We need a motorised two-axis gantry for benchtop dispensing and light pick-and-place. One axis runs along the bench and the other moves the tool up and down, so the tool works in one vertical plane. Parts are lifted in from above, so nothing can span the work overhead. Customers want a tool stroke of at least 375 mm along and 260 mm up. It has to fit on 800 x 220 mm of bench, stay under 700 mm high and weigh less than 12 kg, because one technician sets it up alone. We expect 300 a year in this size, and people will ask for other strokes.

The tool can weigh up to 5 kg. With tools up to 2 kg, both axes should reach 700 mm/s and 2 m/s²; with 5 kg the upright one may slow to 150 mm/s and 0.5 m/s². The bench axis must move 15 kg in all, counting the upright axis, its tool and whatever customers hang beside it. Taught points should repeat within 0.1 mm. It must find its own zero after power-up. If the power fails, the tool may sink gently but mustn't drop. It's for dry indoor use.

Use our stock NEMA 23 steppers: 1.26 N m holding, 8 mm shaft 21 mm long, 38.1 mm pilot, four screws on a 47.14 mm square. Drivers and the 48 V supply sit in a separate cabinet. Existing tool plates bolt on with four M5 on 50 x 28 mm. We're a small linear-axis maker, mainly a machine shop. We can order small, simple dies and moulds, but one fitter builds each stage with hand tools.

**Design reasoning**

I call the bench axis H and the upright axis V.

**What the motor has to pull**

1. **Forces.** H needs 15 kg x 2 m/s² = 30 N, plus about 10 N of drag: 40 N. V's carriage weighs about 0.5 kg. With a 2 kg tool V needs 2.5 x (9.81 + 2) = 30 N, or 35 N with drag. With 5 kg it needs 5.5 x (9.81 + 0.5) = 57 N, or 62 N with drag.

2. **Toothed belt, no gearbox.** A ball screw of 10 mm lead would turn at 4,200 rpm for 700 mm/s, where a stepper has little torque left. A 15-tooth pulley of 5 mm pitch moves the belt 75 mm a turn, so the motor runs at only 560 rpm. I estimate 0.75 N m there and 1.0 N m up to 200 mm/s. On the 11.94 mm pitch radius that gives 63 N and 84 N. The reserves are 63/40 = 1.6 on H, 63/35 = 1.8 on V with 2 kg, and 84/62 = 1.35 with 5 kg. The last is thin, and it is the price of reaching 700 mm/s without a gear.

**A column that stands on a moving carriage**

3. **V stands on H's carriage.** Hanging V from an overhead beam would reduce the lean, but the beam would block loading from above. V's drive end points down. At the top, its 0.7 kg motor would sit 475 mm higher and add 0.7 x 2 x 0.475 = 0.7 N m of lean at full acceleration.

4. **The lean sizes the carriage.** The tool face stands 97 mm ahead of H's carriage centre, so 5 kg centred there gives 49 N x 97 mm = 4.7 N m, and every 50 mm further out adds 2.5 N m. With V's own weight I estimate 7 N m at rest and 13 N m at 2 m/s². Rollers 62 mm apart turn that into 13 / 0.062 / 2 = 105 N each. Column and tool, about 9.4 kg, add 23 N each, which makes about 130 N along a roller's axis. Another 5 kg carried low over the carriage's middle brings it to about 140 N; higher up or off to one side it costs more. A tool reaching 50 mm to H's side adds 2.45 N m / 39 mm / 2 = 31 N a roller, so the buyer has to tell us the reach.

5. **A ribbed bracket.** The upright is 10 mm plate, 45 mm wide, and V's first screws are 110 mm up. Without a rib, 7 N m would tilt it by 7,000 x 110 / (70,000 x 3,750) = 0.003 rad, about 1 mm at a tool 400 mm up. A 10 mm rib, 42 mm deep at its foot, is by itself about 16 times as stiff there. Two pins in the upright set V's height and squareness.

**One rail section for every stroke**

6. **Extruded rail with rolled-in shafts.** Ball rails would need long milled seats for each new stroke. Instead, a 45 x 45 mm 6063 extrusion holds two hardened 6 mm shafts, 33 mm apart. They are laid into open seats and the lips are rolled shut. The closed mouth is 5.7 mm wide, so a shaft can't leave. The belt runs in an open channel on top and returns through the hollow.

7. **Lengths.** Blocks, bumpers and carriage use 232 mm of each module. H is 655 mm long and V 525 mm, which leaves 423 and 293 mm between bumpers.

8. **Carriage.** Four grooved rollers run outside the shafts. Two sit on eccentric axles with 0.4 mm of throw, so the fitter sets the preload from the tool face with a key and a box spanner.

**Getting the drive in and out with hand tools**

9. **Pulley set from the side.** The pulley, its flanges and two 6001 bearings are put together on a shaft at the bench. The 27 mm flanges pass through the block's 28 mm bearing bore, so the set slides in whole.

10. **Coupling in a windowed housing.** The pulley can't sit on the motor shaft: the shaft is 21 mm long and the belt's centre is 22.5 mm inside the block. A 30 mm jaw coupling joins the two shafts. A window bares both clamp screws, and a channel cover closes it.

11. **Belt ends.** Each end lies in a steel clamp with five tooth grooves. At the motor's 105 N stall pull that is 21 N a tooth, plus the setting tension. Screws draw the holders inward to tension the belt.

**Zero, stops and power failure**

12. **Homing.** One inductive sensor per axis sees the folded foot of a carriage end plate, from 8 mm before the bumpers right up to them.

13. **No brake yet.** The stock motor has none. When power is cut, a relay in the cabinet puts each of V's windings across a 470 µF capacitor, so the motor brakes itself. I estimate that 5 kg then sinks at 0.17 m/s and lands with ½ x 5.5 x 0.17² = 0.08 J.

14. **Cables.** V's 6 mm motor cable and 3 mm sensor lead run through a drag chain in a tray beside H. The loop's radius is 39 mm; the motor cable allows 30 mm.

**How the pieces are made**

- Rails and carriages: 6063 extrusions, sawn and machined. A new stroke needs a new cut length but no new die.
- End blocks, coupling housings, adapter, upright and rib: milled 6061. Their accuracy lies in bores and square faces, which suits milling.
- Pulleys: slices of toothed 6061 bar. Flanges: turned.
- Pulley shafts and axles: turned and ground steel. Guide shafts: hardened shafting, cut to length.
- End covers (ABS), bearing covers (glass-filled nylon) and bumpers (TPU): small moulds without side actions.
- Carriage end plates: laser-cut and folded steel. Tray supports and chain bracket: laser-cut aluminium.
- Bought: motors, couplings, belts, bearings, rollers, chain, sensors, plugs and screws.

**Assembly and service**

1. Lay in the shafts, roll the lips shut and slide in the nuts.
2. Build the carriage, run it on and set its preload.
3. Fit the bumpers and blocks, then the pulley sets.
4. Thread the belt. Roll the carriage aside to close each grip, roll it back, tension and lock.
5. Fit housing, coupling and motor, tighten both hubs through the window and close it.
6. Mount H on its supports, with feet and tray.
7. Bolt the bracket to H's carriage, fit the chain, hang V on its pins and screw it down.

Four screws hold the column to H's carriage, all clear of V. With its chain and leads released it lifts off whole for a change of H's belt, and dowels bring it back to place.

**Check against the brief**

- Stroke 375 x 260 mm: met. 419 x 289 mm with soft limits 2 mm short of the bumpers.
- Space 800 x 220 x 700 mm: to be checked once V's brake and the guard are drawn. Without them, the tool and the loose leads, the stage takes 688 x 187 x 612 mm, which leaves 33 mm of width.
- Mass under 12 kg: estimated at 9.2 kg without the brake and the guard, which leaves 2.8 kg for them; to be weighed.
- 700 mm/s and 2 m/s² with 2 kg, and 15 kg on H: to be tested. The belt pull has calculated reserves of 1.8 and 1.6, but the motor's torque at speed and the rollers' 140 N axial load are unproven.
- 5 kg at 150 mm/s: to be tested; the calculated reserve is 1.35.
- Repeat within 0.1 mm: to be tested. The belt's teeth have 0.11 mm of play on each side in the pulley, so points must be approached from one side.
- Finds its own zero: met, by one sensor per axis. It reaches 2.5 mm and the foot passes at 1 mm; the zero's scatter has to be tested.
- Gentle sinking: missed. Braking through the capacitors is still to be tested, and it fails if V stalls or its motor lead is pulled, because the tool then falls. Before release V needs a spring-applied brake that closes on any loss of current and, through an encoder, of step. Holding 5 kg takes 5.5 x 9.81 x 0.01194 = 0.64 N m at the pulley, and catching a falling tool takes more. The brake's torque, the places of brake and encoder on V's shafts and the way of their leads through the chain still have to be worked out.
- NEMA 23, 48 V, tool pattern: met, with a 38.1 mm pilot seat, M5 on 47.14 mm, an 8 mm hub and the tool's M5 on 50 x 28 mm.
- Other strokes: met by cutting rails, shafts, belts, tray and chain to length; a longer V needs its lean worked out again.
- 300 a year, one fitter, hand tools: not shown. The hours, and the tools for rolling the lips and pressing on the pulleys, have to be worked out.
- Nothing overhead: met as drawn; no beam spans the work.
- Dry indoor use: met; rails are anodised and guide shafts chromed.

Weak spots still open:
- There is no encoder, and none is planned for H, so its lost steps go unnoticed until the next homing. H needs one too, or a check at its sensor every cycle.
- The bumpers take a slow overrun, not 15 kg at full speed (½ x 15 x 0.7² = 3.7 J); H needs dampers sized for that.
- The 1.5 mm end plates are only partly backed where the bumpers strike, and must be stiffened.
- The tool's own lead has no chain; its way along V has to be drawn.
- The two dowels between carriage and bracket are only 19 mm apart, and a few pairs may need fitting by hand until their hole tolerances are worked out.

The gravest: the belt and shafts lie open, and a carriage can crush a finger against an end block while parts are loaded. Before release the stage needs a guard that keeps hands out, stays locked while the axes move and leaves nothing overhead when it's opened for loading. Until then safe loading is missed: the guard's shape around the moving column and tool, its lock and its fit in the 33 mm of width still have to be worked out.

design.py (build123d, millimetres) builds the pieces and their assembly, and ends with product, the parts list, where each made piece names the folder of its shop programs. Its other words: bodies: what moves as one, the first standing still; joins: how the copies of a body hold; joints: a tree, each at 0 in the pose drawn; stops: copies that meet at the end of a range; loops: pins that close a linkage; couples: gears, screws, belts and cables; cables: drawn only; order: each copy with the way it comes from, and how far; show: about six seconds of the product at work; stands: false if it is held, hung or bolted down; mounted: what a wall, door or bench holds; limp: a chain's hinge; in_place: wound, tied or threaded where it sits; carries: the load of its use; yearly: how many are made in a year; spec: the ratings, loads, sizes and flows of such a product; drives: what moves each axis; tools: tool points with their payload. Part 1 of 2:

FILE: design.py
"""Two belt modules, H lying along y and V standing on H's carriage.

A module's own frame has x across, y along it from a block's outer end, and z up from the profile's underside.
"""
from math import acos, cos, dist, pi, radians, sin, sqrt, tan

from build123d import *


# ---- Screws: ISO 261 pitch, ISO 273 clearance hole, counterbore, ISO 10642 head
PITCH = {2.5: 0.45, 3: 0.5, 4: 0.7, 5: 0.8}
CLEAR = {2.5: 2.9, 3: 3.4, 4: 4.5, 5: 5.5}
CBORE = {2.5: 5, 3: 6.5, 4: 7.5, 5: 9.5}
CSINK = {d: 2.24 * d for d in PITCH}
LEAD_IN = 0.3

# ---- Layout
PROFILE_L = {"H": 545, "V": 415}
CARRIAGE_AT = {"H": 365, "V": 266}
V_BACK = -38                          # V's back from the middle of H's carriage
V_FOOT = 75.5                         # V's lower block above H's underside

# ---- Profile and guide shafts
WIDTH, HEIGHT, WALL, DIE_R = 45, 45, 2, 0.4
SHOULDER_Z, LEDGE_X, LEDGE_Z, CROWN_X = 31, 19, 34, 17.5
CHANNEL_X, CHANNEL_Z = 12, 35.5
SLOT_M5 = (5.3, 2, 8.5, 6.5)          # mouth, lip, width, depth, for M5 nuts of 8 x 4
SLOT_M3 = (3.2, 1.5, 6, 4.5)          # for DIN 562 M3
FOOT_SLOT_Z, SENSOR_SLOT_Z = 13.5, 25.5
BASE_SLOT_X = 12
PORT_Z, PORT_BOSS, PORT_THREAD = (7, 30.5), 4.5, 12
GUIDE_D, GUIDE_X, GUIDE_Z = 6, 16.5, 40
GUIDE_PROUD, GUIDE_CHAMFER = 4, 0.5   # the shaft ends pilot the blocks
SEAT_FLARE = 12                       # the die leaves each shaft's seat open, with flanks at this angle
FURROW_OFF, FURROW_W, FURROW_H = 4, 0.8, 0.6   # left by the wheels that roll the seat's lips onto the shaft
NUT_W, NUT_T, NUT_L, NUT_BALL_D, NUT_BALL_Y = 8, 4, 14, 3, 4.8

# ---- End blocks
BLOCK_L, BLOCK_H = 55, 54
AXIS_Y, AXIS_Z = 25, 30.5
CHAMBER_W, CHAMBER_H, CHAMBER_L, CHAMBER_R = 23, 30, 45, 6.5
WINDOW_W, WINDOW_H, WINDOW_OFF = 20, 6, 11
RECESS_D, RECESS_H = 36, 3
FLANGE_SQUARE, SIDE_THREAD = 32, 9
LID_SCREW_ANGLES = (30, 150, 270)
FLUTE_X, FLUTE_H = (6.5, 9, 11.5), 0.5
LEAD_NOTCH = (4, 3.2, 2)              # long, wide, deep, in line with the sensor slot
NUT_NOTCH, NOTCH_R = (6.5, 8.5, 6.5), 1.5
KEYHOLE_L, KEYHOLE_W, KEYHOLE_H = 2.5, 4.5, 1.5
GUIDE_HOLE_D, GUIDE_HOLE_H = 6.3, 5   # room for the extrusion's tolerance
COVER_HOLES, COVER_THREAD = (39, 48), 7

# ---- Covers, badge, bumper
COVER_T, COVER_R, COVER_RIM, COVER_PANEL, COVER_PAD_R, COVER_SEAT_R = 3, 2, 2, 1, 5, 3.2
BOSS_L, BOSS_W, BOSS_TOP = 30, 11, 4
BADGE_L, BADGE_W, BADGE_T = 27, 8, 1
LID_PLAY, MOULD_R = 0.2, 0.5
LID_RING, LID_RING_H, LID_HOLE_D = (14, 26), 0.4, 3
LID_POCKETS, LID_POCKET_R, LID_POCKET_W, LID_POCKET_ARC, LID_POCKET_H = 6, 10, 4, 18, 1.1
RACE_RELIEF_D, RACE_RELIEF_H = 24.5, 0.5   # only the outer ring is touched
BUMPER_D, BUMPER_L, BUMPER_R, BUMPER_X, BUMPER_Z = 9, 7, 2.5, 16.5, 50
BUMPER_HOLE_D, BUMPER_HOLE_H, STEM_D, STEM_L = 5, 6.5, 5.2, 6
STEM_RIBS, STEM_RIB_AT, STEM_RIB_R, STEM_RIB_L = 6, 2.2, 0.6, 5 # crush ribs
STEM_DRAFT = 0.6
BUMPER_CORE_D, BUMPER_CORE_H = 2.5, 3.5

# ---- Belt drive: HTD 5M, 15 teeth, 75 mm a turn
BELT_PITCH, TEETH, BELT_W, BELT_BACK, BELT_TOOTH_R = 5, 15, 15, 1.55, 1.45
LEAD = BELT_PITCH * TEETH
PULLEY_D, PULLEY_W = 22.73, 17
GROOVE_AT, GROOVE_R, GROOVE_FLARE = 10.8, 1.56, 10
TIP_R = 0.48                                       # HTD 5M: the tips clear the fillets at the roots of the belt's teeth
SHAFT_D, SHAFT_PRESS, SHAFT_PLAY, SHAFT_CHAMFER = 12, 0.01, 0.02, 0.5
BEARING_D, BEARING_W, BEARING_SPLIT = 28, 8, 17.1  # 6001
SHAFT_HALF = CHAMBER_W / 2 + BEARING_W
KNURL_D, KNURL_PRESS, KNURL_L = 14, 0.03, 9        # the pulley's seat, straight-knurled in its middle
RIM_D, RIM_T, RIM_HUB_D, RIM_BORE = 27, 1.5, 16, 12.1
END_FLOAT = 0.2                                    # of a shaft's two bearings between their covers
BEARING_AT = (CHAMBER_W - END_FLOAT) / 2
RIM_L = BEARING_AT - PULLEY_W / 2

# ---- Coupling housing, from the block's side, and NEMA 23 motor
HOUSING_W, HOUSING_BASE, HOUSING_NECK, HOUSING_L, HOUSING_R = 55, 6, 53, 63, 1
HOUSING_FLANGE, HOUSING_FLANGE_R = 57, 2
HOUSING_BORE, SPIGOT_PLAY, SPOT_D = 34, 0.05, 10
HATCH_L, HATCH_W, HATCH_R, HATCH_Z = 43, 42, 6.5, 2   # bares both hubs' clamp screws
HOOD_T, HOOD_PLAY, HOOD_GAP = 2.5, 0.3, 0.3
HOOD_X, HOOD_SCREW_Z = (HOUSING_BASE + HOUSING_NECK) / 2, BLOCK_H / 2 - AXIS_Z
HOOD_L, WAIST_W = HOUSING_NECK - HOUSING_BASE - 2 * HOOD_GAP, HOUSING_W - 2 * HOOD_T - HOOD_PLAY
NEMA_FACE, NEMA_HOLES, NEMA_PILOT, NEMA_PILOT_H, PILOT_SEAT_H = 56.4, 47.14, 38.1, 1.6, 2
MOTOR_FLANGE, MOTOR_FRONT, MOTOR_STACK, MOTOR_L, MOTOR_FLAT = 5, 10.5, 44.5, 56.5, 38
MOTOR_SHAFT_D, MOTOR_SHAFT_L, ROTOR_D = 8, 21, 35
MOTOR_X = WIDTH / 2 + HOUSING_L
SOCKET_W, SOCKET_OUT, SOCKET_L, MOTOR_PLUG_L = 20, 9, 10, 7
COUPLING_D, COUPLING_L, HUB_L = 30, 35, 11
COUPLING_X = MOTOR_X - MOTOR_SHAFT_L + HUB_L - COUPLING_L   # each shaft ends flush with its hub's inner face
DRIVE_END = COUPLING_X + HUB_L

# ---- Carriage
CARRIAGE_W, CARRIAGE_L, TOOL_Z, SKIRT_Z, SKIRT_T = 89, 105, 58.5, 32.5, 3
RELIEF_X, RELIEF_H = 20, 0.4
SIDE_SLOT, SIDE_SLOT_H, SIDE_FLUTE, SIDE_FLUTE_H = (52.5, 55.5), 2.5, (41.5, 46), 0.5
DECK_Z, TUNNEL_X, TUNNEL_Z = 48, 18, 51
ANCHOR_X, ANCHOR_Z, ANCHOR_L, ANCHOR_THREAD = 7, 44.5, 36, 11
TOOL_HOLES = ((76, 88), (50, 28))
BADGE_SEAT_H, BADGE_PLAY = 0.8, 0.4
ROLLER_X, ROLLER_Y = 29.5, 31
ROLLER_D, ROLLER_W, ROLLER_BORE, ROLLER_SPLIT = 22, 10, 6, 13   # SG66
ROLLER_PLAY, PRELOAD, ROLLER_GROOVE_R = 0.01, 0.03, 3.1         # the eccentric axles press the rollers on
ROLLER_Z = GUIDE_Z - ROLLER_W / 2
SPACER_D, SPACER_BORE, SPACER_L = 9, 5.1, DECK_Z - ROLLER_Z - ROLLER_W
THROW, SHANK_PLAY, SHANK_THREAD = 0.4, 0.04, 6.5                         # eccentric axle
SET_KEY, SET_KEY_PLAY, SET_KEY_H, SET_PILOT_H = 2.5, 0.06, 2.5, 3.5      # its hexagon socket
NUT_WELL_D, NUT_WELL_Z = 13, 53
AXLE_HEX, AXLE_HEAD, AXLE_JOURNAL, AXLE_L, AXLE_THREAD, AXLE_PLAY = 10, 2.5, 9.5, 23, 11.5, 0.015
END_PLATE_T, END_PLATE_GAP, END_PLATE_R, END_SCREW_X, END_SCREW_Z, END_THREAD = 1.5, 0.8, 1, 31, 52, 7.5
KEY_NOTCH_W = 4
FLAG_X, FLAG_L, FLAG_R = 40, 13.5, 1.5             # the end plate's feet, folded in under the rollers, are the home flag
FLAG_RELIEF = 1.5                                  # a slit beside each fold
FLAG_BEND_Z = SKIRT_Z + END_PLATE_T + FLAG_R
LOCK_X, LOCK_Y, LOCK_SLOT, LOCK_SEAT_Z = 13.5, 41.5, (38.5, 43.5), 54
TENSION_X, TENSION_Z = 3.5, 47.5
HOLDER_Y, HOLDER_L, HOLDER_W, HOLDER_EAR_Z, HOLDER_Z = 35, 25, 34, 45.5, 43.4
CLAMP_W, CLAMP_T, CLAMP_TOP, CLAMP_GROOVE_D, CLAMP_GROOVES = 23, 5.5, 41.9, 3, 5
CLAMP_SCREW_X, CLAMP_SEAT_Z = 9.1, 46.5
PAD_GAP = (16, 6)                                  # between the holder's four pads, for the belt and for the screws

# ---- Column bracket, from the middle of H's carriage
PLATE_T, ADAPTER_L, ADAPTER_R, HEAD_WELL = 10, 102, 3, 5.5   # adapter
UPRIGHT_H, UPRIGHT_R = 314, 5
RIB_H, RIB_FOOT, RIB_TOP, RIB_KNEE = 309, 42, 17, 44
UPRIGHT_Y, RIB_Y = V_BACK + PLATE_T / 2, V_BACK + PLATE_T
UPRIGHT_SCREW_X, RIB_SCREW_Y, BRACKET_THREAD = 8.5, (9, 28), 13
RIB_SCREW_Z, COLUMN_SCREW_Z = (40, 120, 200, 280), (110, 200, 290)
DOWEL_D, DOWEL_L, LONG_DOWEL_L, DOWEL_HOLE_H = 4, 14, 22, 7
COLUMN_PIN_Z, PIN_SLOT_L = (80, 300), 5      # the lower pin sets V's height and bears its weight, the upper sets it square
RAIL_FOOT = V_FOOT + BLOCK_L - TOOL_Z - PLATE_T   # V's profile above the adapter
BAR_L = 240                                  # nut bar

# ---- Feet, tray supports, tray
STATIONS = (116, 470)
FOOT_W, FOOT_L, FOOT_T, FOOT_R = 18, 66, 4, 3
FOOT_WALL, FOOT_WALL_L, FOOT_H, FOOT_SCREW_Y = 4, 42, 19, 15
FOOT_RIB, FOOT_RIB_W = 3, 3
FOOT_HOLE_X, FOOT_HOLE_Y, FOOT_SPOT_H = 9, 26.5, 1
SUPPORT_T, SUPPORT_X = 6, (-WIDTH / 2 - FOOT_W, 110)
SUPPORT_SCREWS = ((-BASE_SLOT_X, -20), (BASE_SLOT_X, 20))
TRAY_W, TRAY_H, TRAY_T, TRAY_WALL, TRAY_X, TRAY_Y = 53, 25, 2, 1.2, 91.5, (-21, 501)
TRAY_SCREWS = (24, 44)

# ---- Drag chain 18 x 36, R28
LINK_P, LINK_W, LINK_H, LINK_IN, LINK_T, LINK_PLAY = 35, 47, 24, 36, 3, 0.15
LINK_PIN_D, LINK_BAR, LINK_GAP, LINK_STOP, LINK_BEND, LINK_BACKLASH = 8, (12, 27), 3, 6, 72, 0.2
LINK_HEADINGS = [0] * 12 + [15, 84, 113, 176, 180, 180]
CHAIN_Y, CHAIN_END_L, CHAIN_END_TIP, CHAIN_END_R, CHAIN_NOSE_L = 24, 34, 14, 3, 18
CHAIN_END_HOLES, CLIP_HOLE = ((-10, -19), (10, -19)), (1.5, -29)
PINS = [(CHAIN_Y + LINK_P * sum(cos(radians(a)) for a in LINK_HEADINGS[:k]),
         TRAY_T + LINK_H / 2 + LINK_P * sum(sin(radians(a)) for a in LINK_HEADINGS[:k])) for k in range(len(LINK_HEADINGS) + 1)]
ARM_T, ARM_X, ARM_Y, ARM_R = 12, (30.5, 115), (-36, -16), 3     # chain bracket
HEEL_X, HEEL_END = (ARM_X[0] + CARRIAGE_W / 2) / 2, 30          # its heel lies along the adapter's edge
HEEL_DOWEL_Y, HEEL_SCREW_Y, HEEL_CLIP_Y = (-29, 24), (-19, 14), -7
HEEL_DOWEL_PLAY = 0.2                 # the heel drops over its two dowels, and its screws hold it
ARM_PIN_Y = PINS[-1][0] - CARRIAGE_AT["H"]

# ---- Cables and home sensors
CABLE_D, LEAD_D = 6, 3
CLIP_REACH, CLIP_W, CLIP_T, CLIP_POST, CLIP_TURN = 10.5, 8, 1, 14, 40
SENSOR_W, SENSOR_L, SENSOR_H, SENSOR_Y, SENSOR_SEAT = 6, 26, 12, 70, 2   # it switches 8 before the bumpers
PLUG_M12, PLUG_M8 = (15, 45), (10, 32)

FLOOR = (Align.CENTER, Align.CENTER, Align.MIN)
CEILING = (Align.CENTER, Align.CENTER, Align.MAX)
SIDES = (-1, 1)


# ---------------------------------------------------------------- Patterns and outlines
def corners(w, h, x=0, y=0):
    """The four points of a w x h pattern."""
    return [(x + i * w / 2, y + j * h / 2) for i, j in ((-1, -1), (1, -1), (1, 1), (-1, 1))]


def polar(r, angle, x=0, y=0):
    return x + r * cos(radians(angle)), y + r * sin(radians(angle))


def both_halves(half):
    """A symmetric outline from its right half, which is listed from the bottom up."""
    return half + [(-x, y, r) for x, y, r in reversed(half)]


def outline(points):
    """A face through corners (x, y, radius)."""
    face = Face(Wire.make_polygon([p[:2] for p in points]))
    for radius in sorted({p[2] for p in points} - {0}):
        face = face.fillet_2d(radius, [v for v in face.vertices() if any(p[2] == radius and dist(p[:2], (v.X, v.Y)) < 1e-6 for p in points)])
    return face


def tapped(plane, points, d, depth):
    """Blind threads, drilled two pitches deeper."""
    with Locations(plane), Locations(*points):
        Cylinder(d / 2, depth, align=CEILING, mode=Mode.SUBTRACT)
        Cylinder((d - PITCH[d]) / 2, depth + 2 * PITCH[d], align=CEILING, mode=Mode.SUBTRACT)


def face_x(x, side):
    """The face at x that looks toward side; its second axis is z."""
    return Plane((x, 0, 0), x_dir=(0, side, 0), z_dir=(side, 0, 0))


def face_y(y, side):
    """The face at y that looks toward side; its second axis is z."""
    return Plane((0, y, 0), x_dir=(-side, 0, 0), z_dir=(0, side, 0))


def t_slot(size):
    """A T-slot's corners as (along the face, into it)."""
    mouth, lip, width, depth = size
    half = [(mouth / 2, 0), (mouth / 2, lip), (width / 2, lip), (width / 2, depth)]
    return [(-a, b) for a, b in half] + half[::-1]


PROFILE_OUTLINE = both_halves(
    [(BASE_SLOT_X + a, b, DIE_R) for a, b in t_slot(SLOT_M5)] + [(WIDTH / 2, 0, 1)]
    + [(WIDTH / 2 - b, z + a, DIE_R) for z, size in ((FOOT_SLOT_Z, SLOT_M5), (SENSOR_SLOT_Z, SLOT_M3)) for a, b in t_slot(size)]
    + [(x, z, DIE_R) for x, z in ((WIDTH / 2, SHOULDER_Z), (LEDGE_X, SHOULDER_Z), (LEDGE_X, LEDGE_Z), (CROWN_X, LEDGE_Z),
                                  (CROWN_X, HEIGHT), (CHANNEL_X, HEIGHT), (CHANNEL_X, CHANNEL_Z))])
HOLLOW_X = (WIDTH / 2 - SLOT_M5[3] - WALL, WIDTH / 2 - SLOT_M3[3] - WALL)
HOLLOW_Z = (SLOT_M5[3] + WALL, FOOT_SLOT_Z + SLOT_M5[2] / 2 + WALL, CHANNEL_Z - WALL)
PROFILE_HOLLOW = both_halves([   # the belt's way back
    (PORT_BOSS, PORT_Z[0] + PORT_BOSS, 2.5), (PORT_BOSS, HOLLOW_Z[0], DIE_R), (HOLLOW_X[0], HOLLOW_Z[0], 1),
    (HOLLOW_X[0], HOLLOW_Z[1], 1), (HOLLOW_X[1], HOLLOW_Z[1], DIE_R), (HOLLOW_X[1], HOLLOW_Z[2], 1),
    (PORT_BOSS, HOLLOW_Z[2], 1), (PORT_BOSS, PORT_Z[1] - PORT_BOSS, 4)])


def carriage_outline(top=TOOL_Z):
    side = CARRIAGE_W / 2
    return both_halves([(x, z, DIE_R) for x, z in (
        (ANCHOR_X, ANCHOR_Z), (ANCHOR_X, TUNNEL_Z), (TUNNEL_X, TUNNEL_Z), (TUNNEL_X, DECK_Z), (side - SKIRT_T, DECK_Z),
        (side - SKIRT_T, SKIRT_Z), (side, SKIRT_Z), (side, SIDE_FLUTE[0]), (side - SIDE_FLUTE_H, SIDE_FLUTE[0] + SIDE_FLUTE_H),
        (side - SIDE_FLUTE_H, SIDE_FLUTE[1] - SIDE_FLUTE_H), (side, SIDE_FLUTE[1]), (side, SIDE_SLOT[0]),
        (side - SIDE_SLOT_H, SIDE_SLOT[0]), (side - SIDE_SLOT_H, SIDE_SLOT[1]), (side, SIDE_SLOT[1]), (side, TOOL_Z - 1),
        (side - 1 - top + TOOL_Z, top), (RELIEF_X + RELIEF_H + top - TOOL_Z, top), (RELIEF_X, TOOL_Z - RELIEF_H))])


WIPE_X, WIPE_Z = GUIDE_X + GUIDE_D / 2 + END_PLATE_GAP, HEIGHT + END_PLATE_GAP


def end_plate_outline(foot_end):
    root, ear = FLAG_BEND_Z + FLAG_RELIEF, FLAG_X + FLAG_RELIEF
    return both_halves([
        (TENSION_X - KEY_NOTCH_W / 2, WIPE_Z, 0), (TENSION_X - KEY_NOTCH_W / 2, TENSION_Z + KEY_NOTCH_W / 2, 1.5),
        (TENSION_X + KEY_NOTCH_W / 2, TENSION_Z + KEY_NOTCH_W / 2, 1.5), (TENSION_X + KEY_NOTCH_W / 2, WIPE_Z, 0),
        (WIPE_X, WIPE_Z, 4), (WIPE_X, foot_end, 0), (FLAG_X, foot_end, 0), (FLAG_X, root, END_PLATE_R / 2), (ear, root, END_PLATE_R / 2),
        (ear, SKIRT_Z, END_PLATE_R), (CARRIAGE_W / 2, SKIRT_Z, END_PLATE_R), (CARRIAGE_W / 2, TOOL_Z - RELIEF_H, END_PLATE_R)])


HOOD_OUTLINE = both_halves([(HOUSING_W / 2 - HOOD_T, -HOOD_T, 0), (HOUSING_W / 2 - HOOD_T, -BLOCK_H, DIE_R), (HOUSING_W / 2, -BLOCK_H, HOUSING_R), (HOUSING_W / 2, 0, HOUSING_R)])
UPRIGHT_OUTLINE = both_halves([(WIDTH / 2, 0, 0), (WIDTH / 2, UPRIGHT_H, UPRIGHT_R)])
RIB_OUTLINE = [(0, 0, 0), (RIB_FOOT, 0, 0), (RIB_FOOT, RIB_KNEE, 0), (RIB_TOP, RIB_H, 2), (0, RIB_H, 0)]
ARM_OUTLINE = [(ARM_X[0], ARM_Y[0], ARM_R), (ARM_X[1], ARM_Y[0], ARM_R), (ARM_X[1], ARM_Y[1], ARM_R),
               (CARRIAGE_W / 2, ARM_Y[1], 2 * ARM_R), (CARRIAGE_W / 2, HEEL_END, ARM_R), (ARM_X[0], HEEL_END, ARM_R)]
TRAY_OUTLINE = both_halves([(TRAY_W / 2, 0, DIE_R), (TRAY_W / 2, TRAY_H, DIE_R), (TRAY_W / 2 - TRAY_WALL, TRAY_H, DIE_R), (TRAY_W / 2 - TRAY_WALL, TRAY_T, DIE_R)])
LID_SCREWS = [polar(RECESS_D / 2, a) for a in LID_SCREW_ANGLES]
BRACKET_SCREWS = [(s * UPRIGHT_SCREW_X, UPRIGHT_Y) for s in SIDES] + [(0, RIB_Y + y) for y in RIB_SCREW_Y]
ADAPTER_SCREWS = corners(*TOOL_HOLES[1])[:2] + corners(*TOOL_HOLES[0])[2:]   # all clear of V, so that the column lifts off whole
CARRIAGE_PINS = [(0, s * (BADGE_L - BADGE_W) / 2) for s in SIDES]            # in the badge's seat
ARM_SCREWS, ARM_DOWELS = ([(HEEL_X, y) for y in ys] for ys in (HEEL_SCREW_Y, HEEL_DOWEL_Y))
DOWELS = [(0, UPRIGHT_Y), *ARM_DOWELS]
RAIL_PINS, BAR_HOLES = ([z - RAIL_FOOT for z in zs] for zs in (COLUMN_PIN_Z, COLUMN_SCREW_Z))
FIXED_AXLES = [(ROLLER_X, s * ROLLER_Y) for s in SIDES]
SET_AXLES = [(-ROLLER_X, s * ROLLER_Y) for s in SIDES]
SHANK_SEATS = [(-ROLLER_X, s * (ROLLER_Y - THROW)) for s in SIDES]
LOCK_WINDOWS = [(s * LOCK_X, sum(LOCK_SLOT) / 2) for s in SIDES]
BENCH_HOLES = corners(WIDTH + 2 * FOOT_HOLE_X, 2 * FOOT_HOLE_Y)
TRAY_HOLES = [p for y in STATIONS for p in corners(*TRAY_SCREWS, 0, y)]
TRAY_CHAIN_HOLES = [(x, CHAIN_Y + y) for x, y in (*CHAIN_END_HOLES, CLIP_HOLE)]
ARM_CHAIN_HOLES = [(TRAY_X + x, ARM_PIN_Y + y) for x, y in (*CHAIN_END_HOLES, CLIP_HOLE)]


# ---------------------------------------------------------------- Rail
def profile_section(rolled=True):
    """As extruded, each seat is an open trough that takes its shaft from the side; rolling closes its lips."""
    root = polar(GUIDE_D / 2, 90 + SEAT_FLARE, GUIDE_X)
    mouth = polar(GUIDE_D / 2, SEAT_FLARE, *root)
    with BuildSketch() as section:
        add(outline(PROFILE_OUTLINE))
        add(outline(PROFILE_HOLLOW), mode=Mode.SUBTRACT)
        with Locations(*[Pos(0, GUIDE_Z) * Rot(0, 0, turn) for turn in (0, 180)]):
            with Locations((GUIDE_X, 0)):
                Circle(GUIDE_D / 2, mode=Mode.SUBTRACT)
            if rolled:
                with Locations(*[(CROWN_X, s * FURROW_OFF) for s in SIDES]):
                    Polygon((0, -FURROW_W / 2), (0, FURROW_W / 2), (-FURROW_H, 0), align=None, mode=Mode.SUBTRACT)
            else:
                Polygon((root[0], -root[1]), (mouth[0], -mouth[1]), mouth, root, align=None, mode=Mode.SUBTRACT)
        with Locations(*[(0, z) for z in PORT_Z]):
            Circle((5 - PITCH[5]) / 2, mode=Mode.SUBTRACT)
    return section.sketch


def profile(length, rolled):
    section = Plane.XZ * profile_section(rolled)
    with BuildPart() as rail:
        extrude(section, amount=length, dir=(0, 1, 0))
        with Locations(face_y(0, -1), face_y(length, 1)), Locations(*[(0, z) for z in PORT_Z]):
            Hole(5 / 2, PORT_THREAD)
    return rail.part


def make_h_profile(rolled=True):
    return profile(PROFILE_L["H"], rolled)


def make_v_profile(rolled=True):
    """With a hole and a short slot in its back for the upright's two pins."""
    blank = profile(PROFILE_L["V"], rolled)
    with BuildPart() as rail:
        add(blank)
        with BuildSketch():
            with Locations((0, RAIL_PINS[0])):
                Circle(DOWEL_D / 2)
            with Locations((0, RAIL_PINS[1])):
                SlotOverall(PIN_SLOT_L, DOWEL_D, rotation=90)
        extrude(amount=PORT_Z[0], mode=Mode.SUBTRACT)
    return rail.part


def make_nut_bar():
    """It stands on V's lower block, which sets its threads level with the upright's holes."""
    with BuildPart() as bar:
        Box(NUT_W, BAR_L, NUT_T, align=(Align.CENTER, Align.MIN, Align.MIN))
        with Locations(*[(0, y) for y in BAR_HOLES]):
            Hole(5 / 2)
    return bar.part


def guide_shaft(length):
    with BuildPart() as shaft:
        Cylinder(GUIDE_D / 2, length + 2 * GUIDE_PROUD, align=FLOOR)
        chamfer(shaft.edges().filter_by(GeomType.CIRCLE), GUIDE_CHAMFER)
    return shaft.part


def make_h_guide_shaft():
    return guide_shaft(PROFILE_L["H"])


def make_v_guide_shaft():
    return guide_shaft(PROFILE_L["V"])


# ---------------------------------------------------------------- Ends
def pulley_block(notch, notch_z):
    """What all four blocks share: pulley chamber, belt windows, bearing seats and screw holes."""
    outer, inner = face_y(0, -1), face_y(BLOCK_L, 1)
    with BuildPart() as block:
        Box(WIDTH, BLOCK_L, BLOCK_H, align=(Align.CENTER, Align.MIN, Align.MIN))
        with BuildSketch(outer), Locations((0, AXIS_Z)):
            RectangleRounded(CHAMBER_W, CHAMBER_H, CHAMBER_R)
        extrude(amount=-CHAMBER_L, mode=Mode.SUBTRACT)
        with BuildSketch(inner), Locations(*[(0, AXIS_Z + s * WINDOW_OFF) for s in SIDES]):
            SlotOverall(WINDOW_W, WINDOW_H)
        extrude(amount=CHAMBER_L - BLOCK_L, mode=Mode.SUBTRACT)
        with Locations(outer), Locations(*[(0, z) for z in PORT_Z]):
            CounterBoreHole(CLEAR[5] / 2, CBORE[5] / 2, CHAMBER_L)
        tapped(outer, corners(*COVER_HOLES, 0, BLOCK_H / 2), 3, COVER_THREAD)
        with Locations(inner):
            with Locations(*[(s * GUIDE_X, GUIDE_Z) for s in SIDES]):
                Hole(GUIDE_HOLE_D / 2, GUIDE_HOLE_H)
            with Locations(*[(s * BUMPER_X, BUMPER_Z) for s in SIDES]):
                Hole(BUMPER_HOLE_D / 2, BUMPER_HOLE_H)
        for side in SIDES:
            flank = Plane((side * WIDTH / 2, AXIS_Y, AXIS_Z), x_dir=(0, side, 0), z_dir=(side, 0, 0))
            tapped(flank, corners(FLANGE_SQUARE, FLANGE_SQUARE), 4, SIDE_THREAD)
            tapped(flank, LID_SCREWS, 3, SIDE_THREAD)
            with Locations(flank):
                with Locations(*LID_SCREWS):
                    CounterSinkHole(3 / 2, CSINK[3] / 2, RECESS_H, 90)
                Hole(RECESS_D / 2, RECESS_H)
            with Locations(flank.offset(-RECESS_H)):
                CounterSinkHole(BEARING_D / 2, BEARING_D / 2 + LEAD_IN, WIDTH / 2, 90)
            with BuildSketch(face_x(side * WIDTH / 2, side)), Locations((side * BLOCK_L, notch_z)):
                RectangleRounded(2 * notch[0], notch[1], NOTCH_R)
            extrude(amount=-notch[2], mode=Mode.SUBTRACT)
    return block.part


def make_end_block():
    blank = pulley_block(LEAD_NOTCH, SENSOR_SLOT_Z)
    with BuildPart() as block:
        add(blank)
        with BuildSketch(Plane.XZ), Locations(*[(s * x, BLOCK_H) for s in SIDES for x in FLUTE_X]):
            RegularPolygon(FLUTE_H, 4)
        extrude(amount=-BLOCK_L, mode=Mode.SUBTRACT)
    return block.part


def make_top_block():
    blank = pulley_block(NUT_NOTCH, FOOT_SLOT_Z)
    with BuildPart() as block:
        add(blank)
        for side in SIDES:
            with BuildSketch(face_x(side * WIDTH / 2, side)):
                with Locations(*corners(FLANGE_SQUARE, FLANGE_SQUARE, side * (AXIS_Y + KEYHOLE_L / 2), AXIS_Z)):
                    SlotCenterToCenter(KEYHOLE_L, KEYHOLE_W)
            extrude(amount=-KEYHOLE_H, mode=Mode.SUBTRACT)
    return block.part


def make_end_cover():
    wall = COVER_T - COVER_PANEL
    with BuildPart() as cover:
        with BuildSketch():
            RectangleRounded(WIDTH, BLOCK_H, COVER_R)
        extrude(amount=COVER_T)
        with BuildSketch(Plane.XY.offset(COVER_T)):
            Rectangle(WIDTH - 2 * COVER_RIM, BLOCK_H - 2 * COVER_RIM)
            with Locations(*corners(*COVER_HOLES)):
                Circle(COVER_PAD_R, mode=Mode.SUBTRACT)
            with Locations(*corners(*[size + 2 * COVER_SEAT_R for size in COVER_HOLES])):
                RectangleRounded(4 * COVER_SEAT_R, 4 * COVER_SEAT_R, COVER_SEAT_R)
        extrude(amount=-COVER_PANEL, mode=Mode.SUBTRACT)
        with BuildSketch(Plane.XY.offset(wall)):
            SlotOverall(BOSS_L, BOSS_W)
        extrude(amount=BOSS_TOP - wall, taper=5)
        with BuildSketch():   # the boss is cored from behind
            SlotOverall(BOSS_L - 2 * wall, BOSS_W - 2 * wall)
        extrude(amount=BOSS_TOP - wall, taper=2, mode=Mode.SUBTRACT)
        fillet([e for e in cover.edges().filter_by_position(Axis.Z, wall - 0.01, wall + 0.01)
                if abs(e.center().X) < BOSS_L / 2 + 1 and abs(e.center().Y) < BOSS_W], MOULD_R)
        with Locations(*corners(*COVER_HOLES)):
            Hole(CLEAR[3] / 2)
    return cover.part


def make_bearing_cover():
    top = Plane.XY.offset(RECESS_H)
    with BuildPart() as lid:
        Cylinder((RECESS_D - LID_PLAY) / 2, RECESS_H, align=FLOOR)
        Cylinder(RACE_RELIEF_D / 2, RACE_RELIEF_H, align=FLOOR, mode=Mode.SUBTRACT)
        with BuildSketch(top):
            Circle(LID_RING[1] / 2)
            Circle(LID_RING[0] / 2, mode=Mode.SUBTRACT)
        extrude(amount=-LID_RING_H, mode=Mode.SUBTRACT)
        with BuildSketch(top):
            with BuildLine(mode=Mode.PRIVATE) as bow:
                CenterArc((0, 0), LID_POCKET_R, 90 - LID_POCKET_ARC / 2, LID_POCKET_ARC)
            with PolarLocations(0, LID_POCKETS):
                SlotArc(bow.edge(), LID_POCKET_W)
        extrude(amount=-LID_POCKET_H, mode=Mode.SUBTRACT)
        fillet(lid.edges(Select.LAST).group_by(Axis.Z)[0], MOULD_R)
        with Locations(top):
            Hole(LID_HOLE_D / 2)
            with Locations(*LID_SCREWS):
                CounterSinkHole(CLEAR[3] / 2, CSINK[3] / 2, counter_sink_angle=90)
    return lid.part


def make_badge():
    with BuildPart() as badge:
        with BuildSketch():
            SlotOverall(BADGE_L, BADGE_W)
        extrude(amount=BADGE_T)
    return badge.part


def make_bumper():
    with BuildPart() as bumper:
        with BuildSketch():
            Circle(BUMPER_D / 2)
        extrude(amount=BUMPER_L, taper=1)
        fillet(bumper.edges().sort_by(Axis.Z)[-1], BUMPER_R)
        Cone(STEM_D / 2 - STEM_L * tan(radians(STEM_DRAFT)), STEM_D / 2, STEM_L, align=CEILING)
        chamfer(bumper.edges().sort_by(Axis.Z)[0], LEAD_IN)
        with PolarLocations(STEM_RIB_AT, STEM_RIBS, 30):
            Cone(STEM_RIB_R - STEM_RIB_L * tan(radians(STEM_DRAFT)), STEM_RIB_R, STEM_RIB_L, align=CEILING)
        with BuildSketch(Plane.XY.offset(-STEM_L)):
            Circle(BUMPER_CORE_D / 2)
        extrude(amount=STEM_L + BUMPER_CORE_H, taper=1, mode=Mode.SUBTRACT)
    return bumper.part


# ---------------------------------------------------------------- Drive
def pulley_section():
    """HTD 5M toothed bar."""
    flank = polar(GROOVE_R, 90 + GROOVE_FLARE)
    mouth = polar(GROOVE_R, GROOVE_FLARE, *flank)
    with BuildSketch() as groove:
        with BuildLine():
            ThreePointArc(flank, (-GROOVE_R, 0), (flank[0], -flank[1]))
            Polyline((flank[0], -flank[1]), (mouth[0], -mouth[1]), mouth, flank)
        make_face()
    with BuildSketch() as section:
        Circle(PULLEY_D / 2)
        with PolarLocations(GROOVE_AT, TEETH, 180):
            add(groove.sketch, mode=Mode.SUBTRACT)
        fillet([v for v in section.vertices() if dist((v.X, v.Y), (0, 0)) > PULLEY_D / 2 - 0.01], TIP_R)
    return section.sketch


def make_pulley():
    teeth = pulley_section()
    with BuildPart() as pulley:
        extrude(teeth, amount=PULLEY_W / 2, both=True)
        Hole(KNURL_D / 2)
        chamfer([e for e in pulley.edges().filter_by(GeomType.CIRCLE) if abs(e.radius - KNURL_D / 2) < 0.01], LEAD_IN)
    return pulley.part


def make_pulley_flange():
    with BuildPart() as flange:
        Cylinder(RIM_D / 2, RIM_T, align=FLOOR)
        Cylinder(RIM_HUB_D / 2, RIM_L, align=FLOOR)
        Hole(RIM_BORE / 2)
    return flange.part


def pulley_shaft(end):
    """Each bearing is pressed up to a flange, which stops on a shoulder of the knurled seat; the first flange stops the pulley."""
    with BuildPart() as shaft:
        Cylinder((KNURL_D + KNURL_PRESS) / 2, PULLEY_W)
        chamfer(shaft.edges().filter_by(GeomType.CIRCLE), LEAD_IN)
        Cylinder((SHAFT_D + SHAFT_PRESS) / 2, 2 * SHAFT_HALF)
        Cylinder((SHAFT_D - SHAFT_PLAY) / 2, end, align=FLOOR)
        rims = shaft.edges().filter_by(GeomType.CIRCLE).sort_by(Axis.Z)
        chamfer([rims[0], rims[-1]], SHAFT_CHAMFER)
    return shaft.part


def make_drive_shaft():
    return pulley_shaft(DRIVE_END)


def make_idler_shaft():
    return pulley_shaft(SHAFT_HALF)


def make_coupling_housing():
    """About the pulley's axis, which is x, from the block's side."""
    seat = Plane.YZ.offset(HOUSING_L)
    with BuildPart() as housing:
        with BuildSketch(Plane.YZ), Locations((0, HOOD_SCREW_Z)):
            RectangleRounded(HOUSING_W, BLOCK_H, HOUSING_R)
        extrude(amount=HOUSING_BASE)
        with BuildSketch(Plane.YZ), Locations((0, HOOD_SCREW_Z - HOOD_T / 2)):
            Rectangle(WAIST_W, BLOCK_H - HOOD_T)
        extrude(amount=HOUSING_NECK)
        with BuildSketch(seat):
            RectangleRounded(HOUSING_FLANGE, HOUSING_FLANGE, HOUSING_FLANGE_R)
        extrude(amount=HOUSING_NECK - HOUSING_L)
        with BuildSketch(Plane.YZ):
            Circle((RECESS_D - SPIGOT_PLAY) / 2)
        extrude(amount=SPIGOT_PLAY - RECESS_H)
        chamfer(housing.faces().sort_by(Axis.X)[0].edges(), LEAD_IN)
        with Locations(seat):
            CounterBoreHole(RACE_RELIEF_D / 2, HOUSING_BORE / 2, HOUSING_L - HOUSING_BASE)
            CounterSinkHole(NEMA_PILOT / 2, NEMA_PILOT / 2 + LEAD_IN, PILOT_SEAT_H, 90)
            with Locations(*corners(FLANGE_SQUARE, FLANGE_SQUARE)):
                CounterBoreHole(CLEAR[4] / 2, CBORE[4] / 2, HOUSING_L - HOUSING_BASE)
                Hole(SPOT_D / 2, PILOT_SEAT_H)
        tapped(seat, corners(NEMA_HOLES, NEMA_HOLES), 5, HOUSING_L - HOUSING_NECK + 2 * PITCH[5])
        with BuildSketch(Plane.XY.offset(HATCH_Z)), Locations((HOOD_X, 0)):
            RectangleRounded(HATCH_L, HATCH_W, HATCH_R)
        extrude(amount=BLOCK_H, mode=Mode.SUBTRACT)
        with Locations(Plane.XZ), Locations((HOOD_X, HOOD_SCREW_Z)):
            Hole(3 / 2)
    return housing.part


def make_coupling_cover():
    """A channel; z = 0 is the outside of its back."""
    with BuildPart() as hood:
        extrude(Plane.YZ * outline(HOOD_OUTLINE), amount=HOOD_L / 2, both=True)
        with Locations(*[face_y(s * HOUSING_W / 2, s) for s in SIDES]), Locations((0, -BLOCK_H / 2)):
            CounterSinkHole(CLEAR[3] / 2, CSINK[3] / 2, HOOD_T, 90)
    return hood.part


# ---------------------------------------------------------------- Carriage
def make_carriage():
    face = Plane.XY.offset(TOOL_Z)
    with BuildPart() as carriage:
        extrude(Plane.XZ * outline(carriage_outline()), amount=CARRIAGE_L / 2, both=True)
        with BuildSketch(Plane.XY.offset(TUNNEL_Z)):
            Rectangle(2 * ANCHOR_X + 2, CARRIAGE_L)
            Rectangle(2 * ANCHOR_X + 2, ANCHOR_L, mode=Mode.SUBTRACT)
        extrude(amount=ANCHOR_Z - TUNNEL_Z, mode=Mode.SUBTRACT)
        with Locations(face):
            with Locations(*corners(*TOOL_HOLES[0]), *corners(*TOOL_HOLES[1]), *FIXED_AXLES):
                CounterSinkHole(5 / 2, 5 / 2 + LEAD_IN, TOOL_Z - DECK_Z, 90)
            with Locations(*SHANK_SEATS):
                CounterBoreHole(5 / 2, NUT_WELL_D / 2, TOOL_Z - NUT_WELL_Z)
        for width, floor in ((CBORE[3], LOCK_SEAT_Z), (CLEAR[3], TUNNEL_Z)):
            with BuildSketch(face), Locations(*corners(2 * LOCK_X, sum(LOCK_SLOT))):
                SlotCenterToCenter(LOCK_SLOT[1] - LOCK_SLOT[0], width, rotation=90)
            extrude(amount=floor - TOOL_Z, mode=Mode.SUBTRACT)
        with BuildSketch(face):
            SlotOverall(BADGE_L + BADGE_PLAY, BADGE_W + BADGE_PLAY, rotation=90)
        extrude(amount=-RELIEF_H - BADGE_SEAT_H, mode=Mode.SUBTRACT)
        with Locations(face.offset(-RELIEF_H - BADGE_SEAT_H)), Locations(*CARRIAGE_PINS):
            CounterSinkHole(DOWEL_D / 2, DOWEL_D / 2 + LEAD_IN, DOWEL_HOLE_H, 90)
        for end in SIDES:
            tapped(face_y(end * CARRIAGE_L / 2, end), [(s * END_SCREW_X, END_SCREW_Z) for s in SIDES], 3, END_THREAD)
            tapped(face_y(end * ANCHOR_L / 2, end), [(s * TENSION_X, TENSION_Z) for s in SIDES], 3, ANCHOR_THREAD)
    return carriage.part


def make_carriage_end_plate():
    """y is its height; z = 0 lies on the carriage's end."""
    with BuildPart() as plate:
        extrude(outline(end_plate_outline(FLAG_BEND_Z)), amount=END_PLATE_T, dir=(0, 0, 1))
        with BuildSketch(Plane.YZ.offset(WIPE_X), Plane.YZ.offset(-FLAG_X)):
            with Locations((FLAG_BEND_Z, -FLAG_R)):
                Circle(FLAG_R + END_PLATE_T)
                Circle(FLAG_R, mode=Mode.SUBTRACT)
                Rectangle(FLAG_L, FLAG_L, align=(Align.MAX, Align.MIN), mode=Mode.INTERSECT)
            with Locations((SKIRT_Z, -FLAG_L)):
                Rectangle(END_PLATE_T, FLAG_L - FLAG_R, align=Align.MIN)
        extrude(amount=FLAG_X - WIPE_X)
        with Locations(*[(s * END_SCREW_X, END_SCREW_Z) for s in SIDES]):
            Hole(CLEAR[3] / 2)
    return plate.part


def make_roller_axle():
    with BuildPart() as axle:
        Cylinder((ROLLER_BORE - AXLE_PLAY) / 2, AXLE_JOURNAL, align=FLOOR)
        chamfer(axle.edges().sort_by(Axis.Z)[-1], SHAFT_CHAMFER)
        Cylinder(5 / 2, AXLE_L, align=FLOOR)
        chamfer(axle.edges().sort_by(Axis.Z)[-1], SHAFT_CHAMFER)
        with BuildSketch():
            RegularPolygon(AXLE_HEX / 2, 6, major_radius=False)
        extrude(amount=-AXLE_HEAD)
    return axle.part


def make_roller_spacer():
    with BuildPart() as spacer:
        Cylinder(SPACER_D / 2, SPACER_L, align=FLOOR)
        Hole(SPACER_BORE / 2)
    return spacer.part


def make_eccentric_axle():
    """About the roller's axis. A hexagon key turns and holds it from the tool face, through the box spanner that tightens its nut."""
    shank = (5 - SHANK_PLAY) / 2
    with BuildPart() as axle:
        with Locations((THROW, 0, 0)):
            Cone(shank + ROLLER_W, shank, ROLLER_W, align=FLOOR)   # the roller's lead-in
            Cylinder(shank, AXLE_L, align=FLOOR)
        Cylinder((ROLLER_BORE - AXLE_PLAY) / 2, AXLE_L, align=FLOOR, mode=Mode.INTERSECT)
        with Locations((THROW, 0, AXLE_L)):
            Cylinder(5 / 2, SHANK_THREAD, align=CEILING)
            chamfer(axle.edges().sort_by(Axis.Z)[-1], SHAFT_CHAMFER)
            Hole(SET_KEY / 2, SET_PILOT_H)
        with BuildSketch(Plane.XY.offset(AXLE_L)), Locations((THROW, 0)):
            RegularPolygon((SET_KEY + SET_KEY_PLAY) / 2, 6, major_radius=False)
        extrude(amount=-SET_KEY_H, mode=Mode.SUBTRACT)
        Cylinder(AXLE_HEX / 2, AXLE_HEAD, align=CEILING)
    return axle.part


def make_belt_holder():
    """The clamp is drawn up against its four pads, which leaves the belt's back pinched and its teeth shut in."""
    with BuildPart() as holder:
        with BuildSketch(Plane.XY.offset(CLAMP_TOP)):
            Rectangle(CLAMP_W, HOLDER_L)
            Rectangle(PAD_GAP[0], HOLDER_L, mode=Mode.SUBTRACT)
            Rectangle(CLAMP_W, PAD_GAP[1], mode=Mode.SUBTRACT)
        extrude(amount=HOLDER_Z - CLAMP_TOP)
        with Locations((0, 0, TUNNEL_Z)):
            Box(HOLDER_W, HOLDER_L, TUNNEL_Z - HOLDER_EAR_Z, align=CEILING)
            Box(CLAMP_W, HOLDER_L, TUNNEL_Z - HOLDER_Z, align=CEILING)
            with Locations(*[(s * LOCK_X, LOCK_Y - HOLDER_Y) for s in SIDES]):
                Hole(3 / 2)
            with Locations(*[(s * CLAMP_SCREW_X, 0) for s in SIDES]):
                CounterBoreHole(CLEAR[2.5] / 2, CBORE[2.5] / 2, TUNNEL_Z - CLAMP_SEAT_Z)
        with Locations(Plane.XZ), Locations(*[(s * TENSION_X, TENSION_Z) for s in SIDES]):
            Hole(CLEAR[3] / 2)
    return holder.part


def make_belt_clamp():
    with BuildPart() as clamp:
        with Locations((0, 0, CLAMP_TOP)):
            Box(CLAMP_W, HOLDER_L, CLAMP_T, align=CEILING)
            with Locations(*[(s * CLAMP_SCREW_X, 0) for s in SIDES]):
                Hole(2.5 / 2)
        with BuildSketch(Plane.YZ), Locations((0, AXIS_Z + GROOVE_AT + 1)), GridLocations(BELT_PITCH, 1, CLAMP_GROOVES, 1):
            SlotCenterToCenter(2, CLAMP_GROOVE_D, rotation=90)
        extrude(amount=CLAMP_W, both=True, mode=Mode.SUBTRACT)
    return clamp.part


# ---------------------------------------------------------------- Column bracket
def make_adapter_plate():
    with BuildPart() as plate:
        with BuildSketch():
            RectangleRounded(CARRIAGE_W, ADAPTER_L, ADAPTER_R)
        extrude(amount=PLATE_T)
        with Locations(Plane.XY.offset(PLATE_T)), Locations(*ADAPTER_SCREWS):
            CounterBoreHole(CLEAR[5] / 2, CBORE[5] / 2, HEAD_WELL)
        with Locations(*BRACKET_SCREWS), Locations(Rot(180, 0, 0)):
            CounterBoreHole(CLEAR[5] / 2, CBORE[5] / 2, HEAD_WELL)
        with Locations(*DOWELS, *CARRIAGE_PINS):
            Hole(DOWEL_D / 2)
        with Locations(*ARM_SCREWS):
            Hole(4 / 2)
        # With V in place, H's eccentric axles and its rear belt holder are set through these; the front holder is the belt's fixed end
        with BuildSketch():
            with Locations(*SHANK_SEATS):
                Circle(NUT_WELL_D / 2)
            with Locations(*LOCK_WINDOWS):
                SlotCenterToCenter(LOCK_SLOT[1] - LOCK_SLOT[0], CBORE[3], rotation=90)
        extrude(amount=PLATE_T, mode=Mode.SUBTRACT)
    return plate.part


def make_upright():
    """y is its height; the profile lies on the face z = PLATE_T."""
    with BuildPart() as upright:
        extrude(outline(UPRIGHT_OUTLINE), amount=PLATE_T, dir=(0, 0, 1))
        with Locations(*[(0, y, PLATE_T) for y in RIB_SCREW_Z]):
            CounterBoreHole(CLEAR[5] / 2, CBORE[5] / 2, HEAD_WELL)
        with Locations(*[(s * BASE_SLOT_X, y) for y in COLUMN_SCREW_Z for s in SIDES]):
            Hole(CLEAR[5] / 2)
        with Locations(*[(0, y) for y in COLUMN_PIN_Z]):
            Hole(DOWEL_D / 2)
        tapped(Plane.XZ, [(s * UPRIGHT_SCREW_X, PLATE_T / 2) for s in SIDES], 5, BRACKET_THREAD)
        with Locations(Plane.XZ), Locations((0, PLATE_T / 2)):
            Hole(DOWEL_D / 2, DOWEL_HOLE_H)
    return upright.part


def make_gusset():
    """y is its height; the edge x = 0 lies on the upright."""
    with BuildPart() as rib:
        extrude(outline(RIB_OUTLINE), amount=PLATE_T / 2, both=True)
        tapped(Plane.XZ, [(x, 0) for x in RIB_SCREW_Y], 5, BRACKET_THREAD)
        tapped(face_x(0, -1), [(-y, 0) for y in RIB_SCREW_Z], 5, BRACKET_THREAD)
        with Locations(Plane.XZ), Locations(*[(y - RIB_Y, 0) for _, y in CARRIAGE_PINS]):
            Hole(DOWEL_D / 2, DOWEL_HOLE_H)
    return rib.part


def make_chain_bracket():
    with BuildPart() as arm:
        extrude(outline(ARM_OUTLINE), amount=ARM_T, dir=(0, 0, 1))
        with Locations(*ARM_SCREWS):
            Hole(CLEAR[4] / 2)
        with Locations(*ARM_DOWELS):
            Hole((DOWEL_D + HEEL_DOWEL_PLAY) / 2)
        with Locations(*ARM_CHAIN_HOLES, (HEEL_X, HEEL_CLIP_Y)):
            Hole(4 / 2)
    return arm.part


# ---------------------------------------------------------------- Base
def make_foot():
    """x = 0 lies on the profile's flank."""
    with BuildPart() as foot:
        Box(FOOT_W, FOOT_L, FOOT_T, align=(Align.MIN, Align.CENTER, Align.MIN))
        fillet(foot.edges().filter_by(Axis.Z).group_by(Axis.X)[-1], FOOT_R)
        Box(FOOT_WALL, FOOT_WALL_L, FOOT_H, align=(Align.MIN, Align.CENTER, Align.MIN))
        fillet(foot.edges().filter_by(Axis.X).group_by(Axis.Z)[-1], FOOT_R)
        with BuildSketch(*[Plane.XZ.offset(s * FOOT_SCREW_Y) for s in SIDES]):
            Polygon((FOOT_WALL, FOOT_T), (FOOT_WALL + FOOT_RIB, FOOT_T), (FOOT_WALL, FOOT_T + FOOT_RIB), align=None)
        extrude(amount=FOOT_RIB_W / 2, both=True)
        with Locations(Plane.YZ), Locations(*[(s * FOOT_SCREW_Y, FOOT_SLOT_Z) for s in SIDES]):
            Hole(CLEAR[5] / 2)
        with Locations(*[(FOOT_HOLE_X, s * FOOT_HOLE_Y, FOOT_T) for s in SIDES]):
            CounterBoreHole(CLEAR[5] / 2, CBORE[5] / 2, FOOT_SPOT_H)
    return foot.part


def make_tray_support():
    with BuildPart() as support:
        with BuildSketch(), Locations((sum(SUPPORT_X) / 2, 0)):
            RectangleRounded(SUPPORT_X[1] - SUPPORT_X[0], FOOT_L, FOOT_R)
        extrude(amount=SUPPORT_T)
        with Locations(*BENCH_HOLES):
            Hole(CLEAR[5] / 2)
        with Locations(*SUPPORT_SCREWS), Locations(Rot(180, 0, 0)):
            CounterSinkHole(CLEAR[5] / 2, CSINK[5] / 2, counter_sink_angle=90)
        with Locations(*corners(*TRAY_SCREWS, TRAY_X)):
            Hole(3 / 2)
    return support.part


def make_tray():
    with BuildPart() as tray:
        extrude(face_y(TRAY_Y[0], -1) * outline(TRAY_OUTLINE), amount=TRAY_Y[1] - TRAY_Y[0], dir=(0, 1, 0))
        with Locations(Plane.XY.offset(TRAY_T)):
            with Locations(*TRAY_HOLES):
                CounterSinkHole(CLEAR[3] / 2, CSINK[3] / 2, TRAY_T, 90)
            with Locations(*TRAY_CHAIN_HOLES):
                Hole(CLEAR[4] / 2, TRAY_T)
    return tray.part

# ---------------------------------------------------------------- Bought parts
HEX_KEY = {"cap": {2.5: 2, 3: 2.5, 4: 3, 5: 4}, "low": {3: 2, 4: 2.5, 5: 3}}
CAP_HEAD = {2.5: 4.5, 3: 5.5, 4: 7, 5: 8.5}


def make_cap_screw(d, length):
    """ISO 4762."""
    with BuildPart() as screw:
        Cylinder(CAP_HEAD[d] / 2, d, align=FLOOR)
        Cylinder(d / 2, length, align=CEILING)
        rims = screw.edges().sort_by(Axis.Z)
        chamfer([rims[0], rims[-1]], d / 10)
        with BuildSketch(Plane.XY.offset(d)):
            RegularPolygon(HEX_KEY["cap"][d] / 2, 6, major_radius=False)
        extrude(amount=-0.55 * d, mode=Mode.SUBTRACT)
    return screw.part


def make_button_screw(d, length):
    """ISO 7380."""
    rim, crown = (0.95 * d, 0.08 * d), (0.42 * d, 0.55 * d)
    with BuildPart() as screw:
        with BuildSketch(Plane.XZ):
            with BuildLine():
                Polyline(crown, (0, crown[1]), (0, -length), (0.4 * d, -length), (d / 2, d / 10 - length), (d / 2, 0), (rim[0], 0), rim)
                RadiusArc(rim, crown, -0.8 * d)
            make_face()
        revolve(axis=Axis.Z)
        with BuildSketch(Plane.XY.offset(crown[1])):
            RegularPolygon(HEX_KEY["low"][d] / 2, 6, major_radius=False)
        extrude(amount=-0.35 * d, mode=Mode.SUBTRACT)
    return screw.part


def make_sunk_screw(d, length):
    """ISO 10642."""
    with BuildPart() as screw:
        Cylinder(d / 2, length, align=CEILING)
        chamfer(screw.edges().sort_by(Axis.Z)[0], d / 10)
        Cone(d / 2, CSINK[d] / 2, (CSINK[d] - d) / 2, align=CEILING)
        with BuildSketch():
            RegularPolygon(HEX_KEY["low"][d] / 2, 6, major_radius=False)
        extrude(amount=-0.44 * d, mode=Mode.SUBTRACT)
    return screw.part


def make_nut(d, flats, height, sides=6, flange=0):
    with BuildPart() as nut:
        with BuildSketch():
            RegularPolygon(flats / 2, sides, major_radius=False, rotation=45 if sides == 4 else 0)
        extrude(amount=height)
        if flange:
            Cylinder(flange / 2, 1, align=FLOOR)
        Hole(d / 2)
    return nut.part


def make_slot_nut():
    """Its sprung ball bears on the slot's floor, so that it stays where it is pushed."""
    with BuildPart() as nut:
        Box(NUT_W, NUT_L, NUT_T, align=FLOOR)
        Hole(5 / 2)
        with Locations((0, NUT_BALL_Y, SLOT_M5[3] - SLOT_M5[1])):
            Sphere(NUT_BALL_D / 2, align=CEILING)
    return nut.part


def make_lock_nut():
    """ISO 10511 M4."""
    blank = make_nut(4, 7, 3.2)
    with BuildPart() as nut:
        add(blank)
        with Locations((0, 0, 3.2)):
            Cone(6.6 / 2, 5.6 / 2, 1.8, align=FLOOR)
        Hole(4 / 2)
    return nut.part


def make_ring(bore, outside, width):
    """A bearing ring, washer or spacer."""
    with BuildPart() as ring:
        Cylinder(outside / 2, width, align=FLOOR)
        Hole(bore / 2)
    return ring.part


def make_dowel(length):
    with BuildPart() as dowel:
        Cylinder(DOWEL_D / 2, length, align=FLOOR)
        chamfer(dowel.edges().filter_by(GeomType.CIRCLE), DOWEL_D / 10)
    return dowel.part


def make_roller():
    with BuildPart() as roller:
        Cylinder(ROLLER_D / 2, ROLLER_W)
        Torus(ROLLER_X - GUIDE_X - GUIDE_D / 2 + PRELOAD + ROLLER_GROOVE_R, ROLLER_GROOVE_R, mode=Mode.SUBTRACT)
        Hole((ROLLER_SPLIT + ROLLER_PLAY) / 2)
    return roller.part


def make_belt(span, phase):
    """Along y from one pulley's axis to the other's."""
    def tooth(run):
        back, run = divmod(run, span + LEAD / 2)
        y, z = polar(GROOVE_AT, 90 - 360 * max(run - span, 0) / LEAD, min(run, span))
        return (span - y, -z) if back else (y, z)

    teeth = [tooth(run) for run in range(phase, 2 * span + LEAD, BELT_PITCH)]
    with BuildPart() as belt:
        with BuildSketch(Plane.YZ):
            with Locations((span / 2, 0)):
                SlotCenterToCenter(span, PULLEY_D + 2 * BELT_BACK)
                SlotCenterToCenter(span, PULLEY_D, mode=Mode.SUBTRACT)
            with Locations(*teeth):
                Circle(BELT_TOOTH_R)
        extrude(amount=BELT_W)
    return belt.part


def motor_section():
    """The square body, with its corners relieved for the screws."""
    with BuildSketch() as section:
        Rectangle(NEMA_FACE, NEMA_FACE)
        with Locations(*corners(NEMA_FACE, NEMA_FACE)):
            RectangleRounded(NEMA_FACE - MOTOR_FLAT, NEMA_FACE - MOTOR_FLAT, 4.5, mode=Mode.SUBTRACT)
        fillet([v for v in section.vertices() if max(abs(v.X), abs(v.Y)) > NEMA_FACE / 2 - 0.01], 1.5)
    return section.sketch


def make_motor_front():
    body = motor_section()
    with BuildPart() as cap:
        extrude(body, amount=MOTOR_FRONT)
        with BuildSketch():
            RectangleRounded(NEMA_FACE, NEMA_FACE, 4)
        extrude(amount=MOTOR_FLANGE)
        Cylinder((NEMA_PILOT - SPIGOT_PLAY) / 2, NEMA_PILOT_H, align=CEILING)
        Hole(MOTOR_SHAFT_D / 2 + 0.05)
        with Locations(*corners(NEMA_HOLES, NEMA_HOLES)):
            Hole(5.2 / 2)
    return cap.part


def make_motor_stator():
    body = motor_section()
    with BuildPart() as stack:
        extrude(body, amount=MOTOR_STACK - MOTOR_FRONT)
        Hole(ROTOR_D / 2 + 0.2)
    return stack.part


def make_motor_rear():
    body, top = motor_section(), MOTOR_L - MOTOR_STACK
    with BuildPart() as cap:
        extrude(body, amount=top)
        chamfer(cap.faces().sort_by(Axis.Z)[-1].edges(), 0.8)
        with Locations((0, 0, top)):
            CounterBoreHole(MOTOR_SHAFT_D / 2 + 0.05, 5, 4)
            with Locations(*corners(34, 51)):
                Hole(0.8, 2)
    return cap.part


def make_motor_rotor():
    with BuildPart() as rotor:
        with Locations((0, 0, -MOTOR_SHAFT_L)):
            Cylinder(MOTOR_SHAFT_D / 2, MOTOR_SHAFT_L + MOTOR_L - 3, align=FLOOR)
        with Locations((0, 0, (MOTOR_FRONT + MOTOR_STACK) / 2)):
            Cylinder(ROTOR_D / 2, MOTOR_STACK - MOTOR_FRONT - 2)
    return rotor.part


def make_motor_socket():
    with BuildPart() as socket:
        Box(SOCKET_OUT, SOCKET_W, SOCKET_L, align=FLOOR)
        Box(SOCKET_OUT - 3, SOCKET_W - 4, MOTOR_PLUG_L, align=FLOOR, mode=Mode.SUBTRACT)
        with Locations((SOCKET_OUT / 2 - 1.5, 0)):
            Box(1.5, 3, MOTOR_PLUG_L, align=FLOOR, mode=Mode.SUBTRACT)
    return socket.part


def make_motor_plug():
    with BuildPart() as plug:
        Box(SOCKET_OUT - 1, SOCKET_W - 2, MOTOR_PLUG_L, align=CEILING)
        Box(SOCKET_OUT - 3, SOCKET_W - 4, MOTOR_PLUG_L, align=FLOOR)
        with Locations((SOCKET_OUT / 2 - 1.5, 0)):
            Box(1.5, 3, MOTOR_PLUG_L, align=FLOOR)
    return plug.part


def sectors(count, start, angle, bore):
    """Jaws of the coupling, or legs of its spider."""
    with BuildSketch() as star:
        with PolarLocations(0, count, start):
            Polygon(polar(bore / 4, -angle / 2), polar(COUPLING_D, -angle / 2), polar(COUPLING_D, angle / 2), polar(bore / 4, angle / 2), align=None)
        Circle(COUPLING_D / 2, mode=Mode.INTERSECT)
        Circle(bore / 2, mode=Mode.SUBTRACT)
    return star.sketch


def make_coupling_hub(bore):
    """A slit clamp hub with three jaws and its M4 screw."""
    jaws = Plane.XY.offset(HUB_L) * sectors(3, 60, 36, 15)
    with BuildPart() as hub:
        Cylinder(COUPLING_D / 2, HUB_L, align=FLOOR)
        extrude(jaws, amount=COUPLING_L - 2 * HUB_L - 1)
        Hole(bore / 2)
        Box(COUPLING_D, 1, HUB_L, align=(Align.MIN, Align.CENTER, Align.MIN), mode=Mode.SUBTRACT)
        with Locations(face_y(4, 1)), Locations((-10, HUB_L / 2)):
            Cylinder(CBORE[4] / 2, COUPLING_D, align=FLOOR, mode=Mode.SUBTRACT)
            Cylinder(CAP_HEAD[4] / 2 - 0.5, 3, align=FLOOR)
            Cylinder(4 / 2, 10, align=CEILING)
    return hub.part


def make_coupling_spider():
    legs = sectors(6, 30, 24, 13)
    with BuildPart() as spider:
        Cylinder(14.5 / 2, COUPLING_L - 2 * HUB_L, align=FLOOR)
        extrude(legs, amount=COUPLING_L - 2 * HUB_L)
        Hole(MOTOR_SHAFT_D / 2 + 1)
    return spider.part


LINK_MID = (LINK_W + LINK_IN) / 4     # where a link's inner plates meet its neighbour's outer plates
LINK_CLEAR = LINK_H / 2 + 0.5
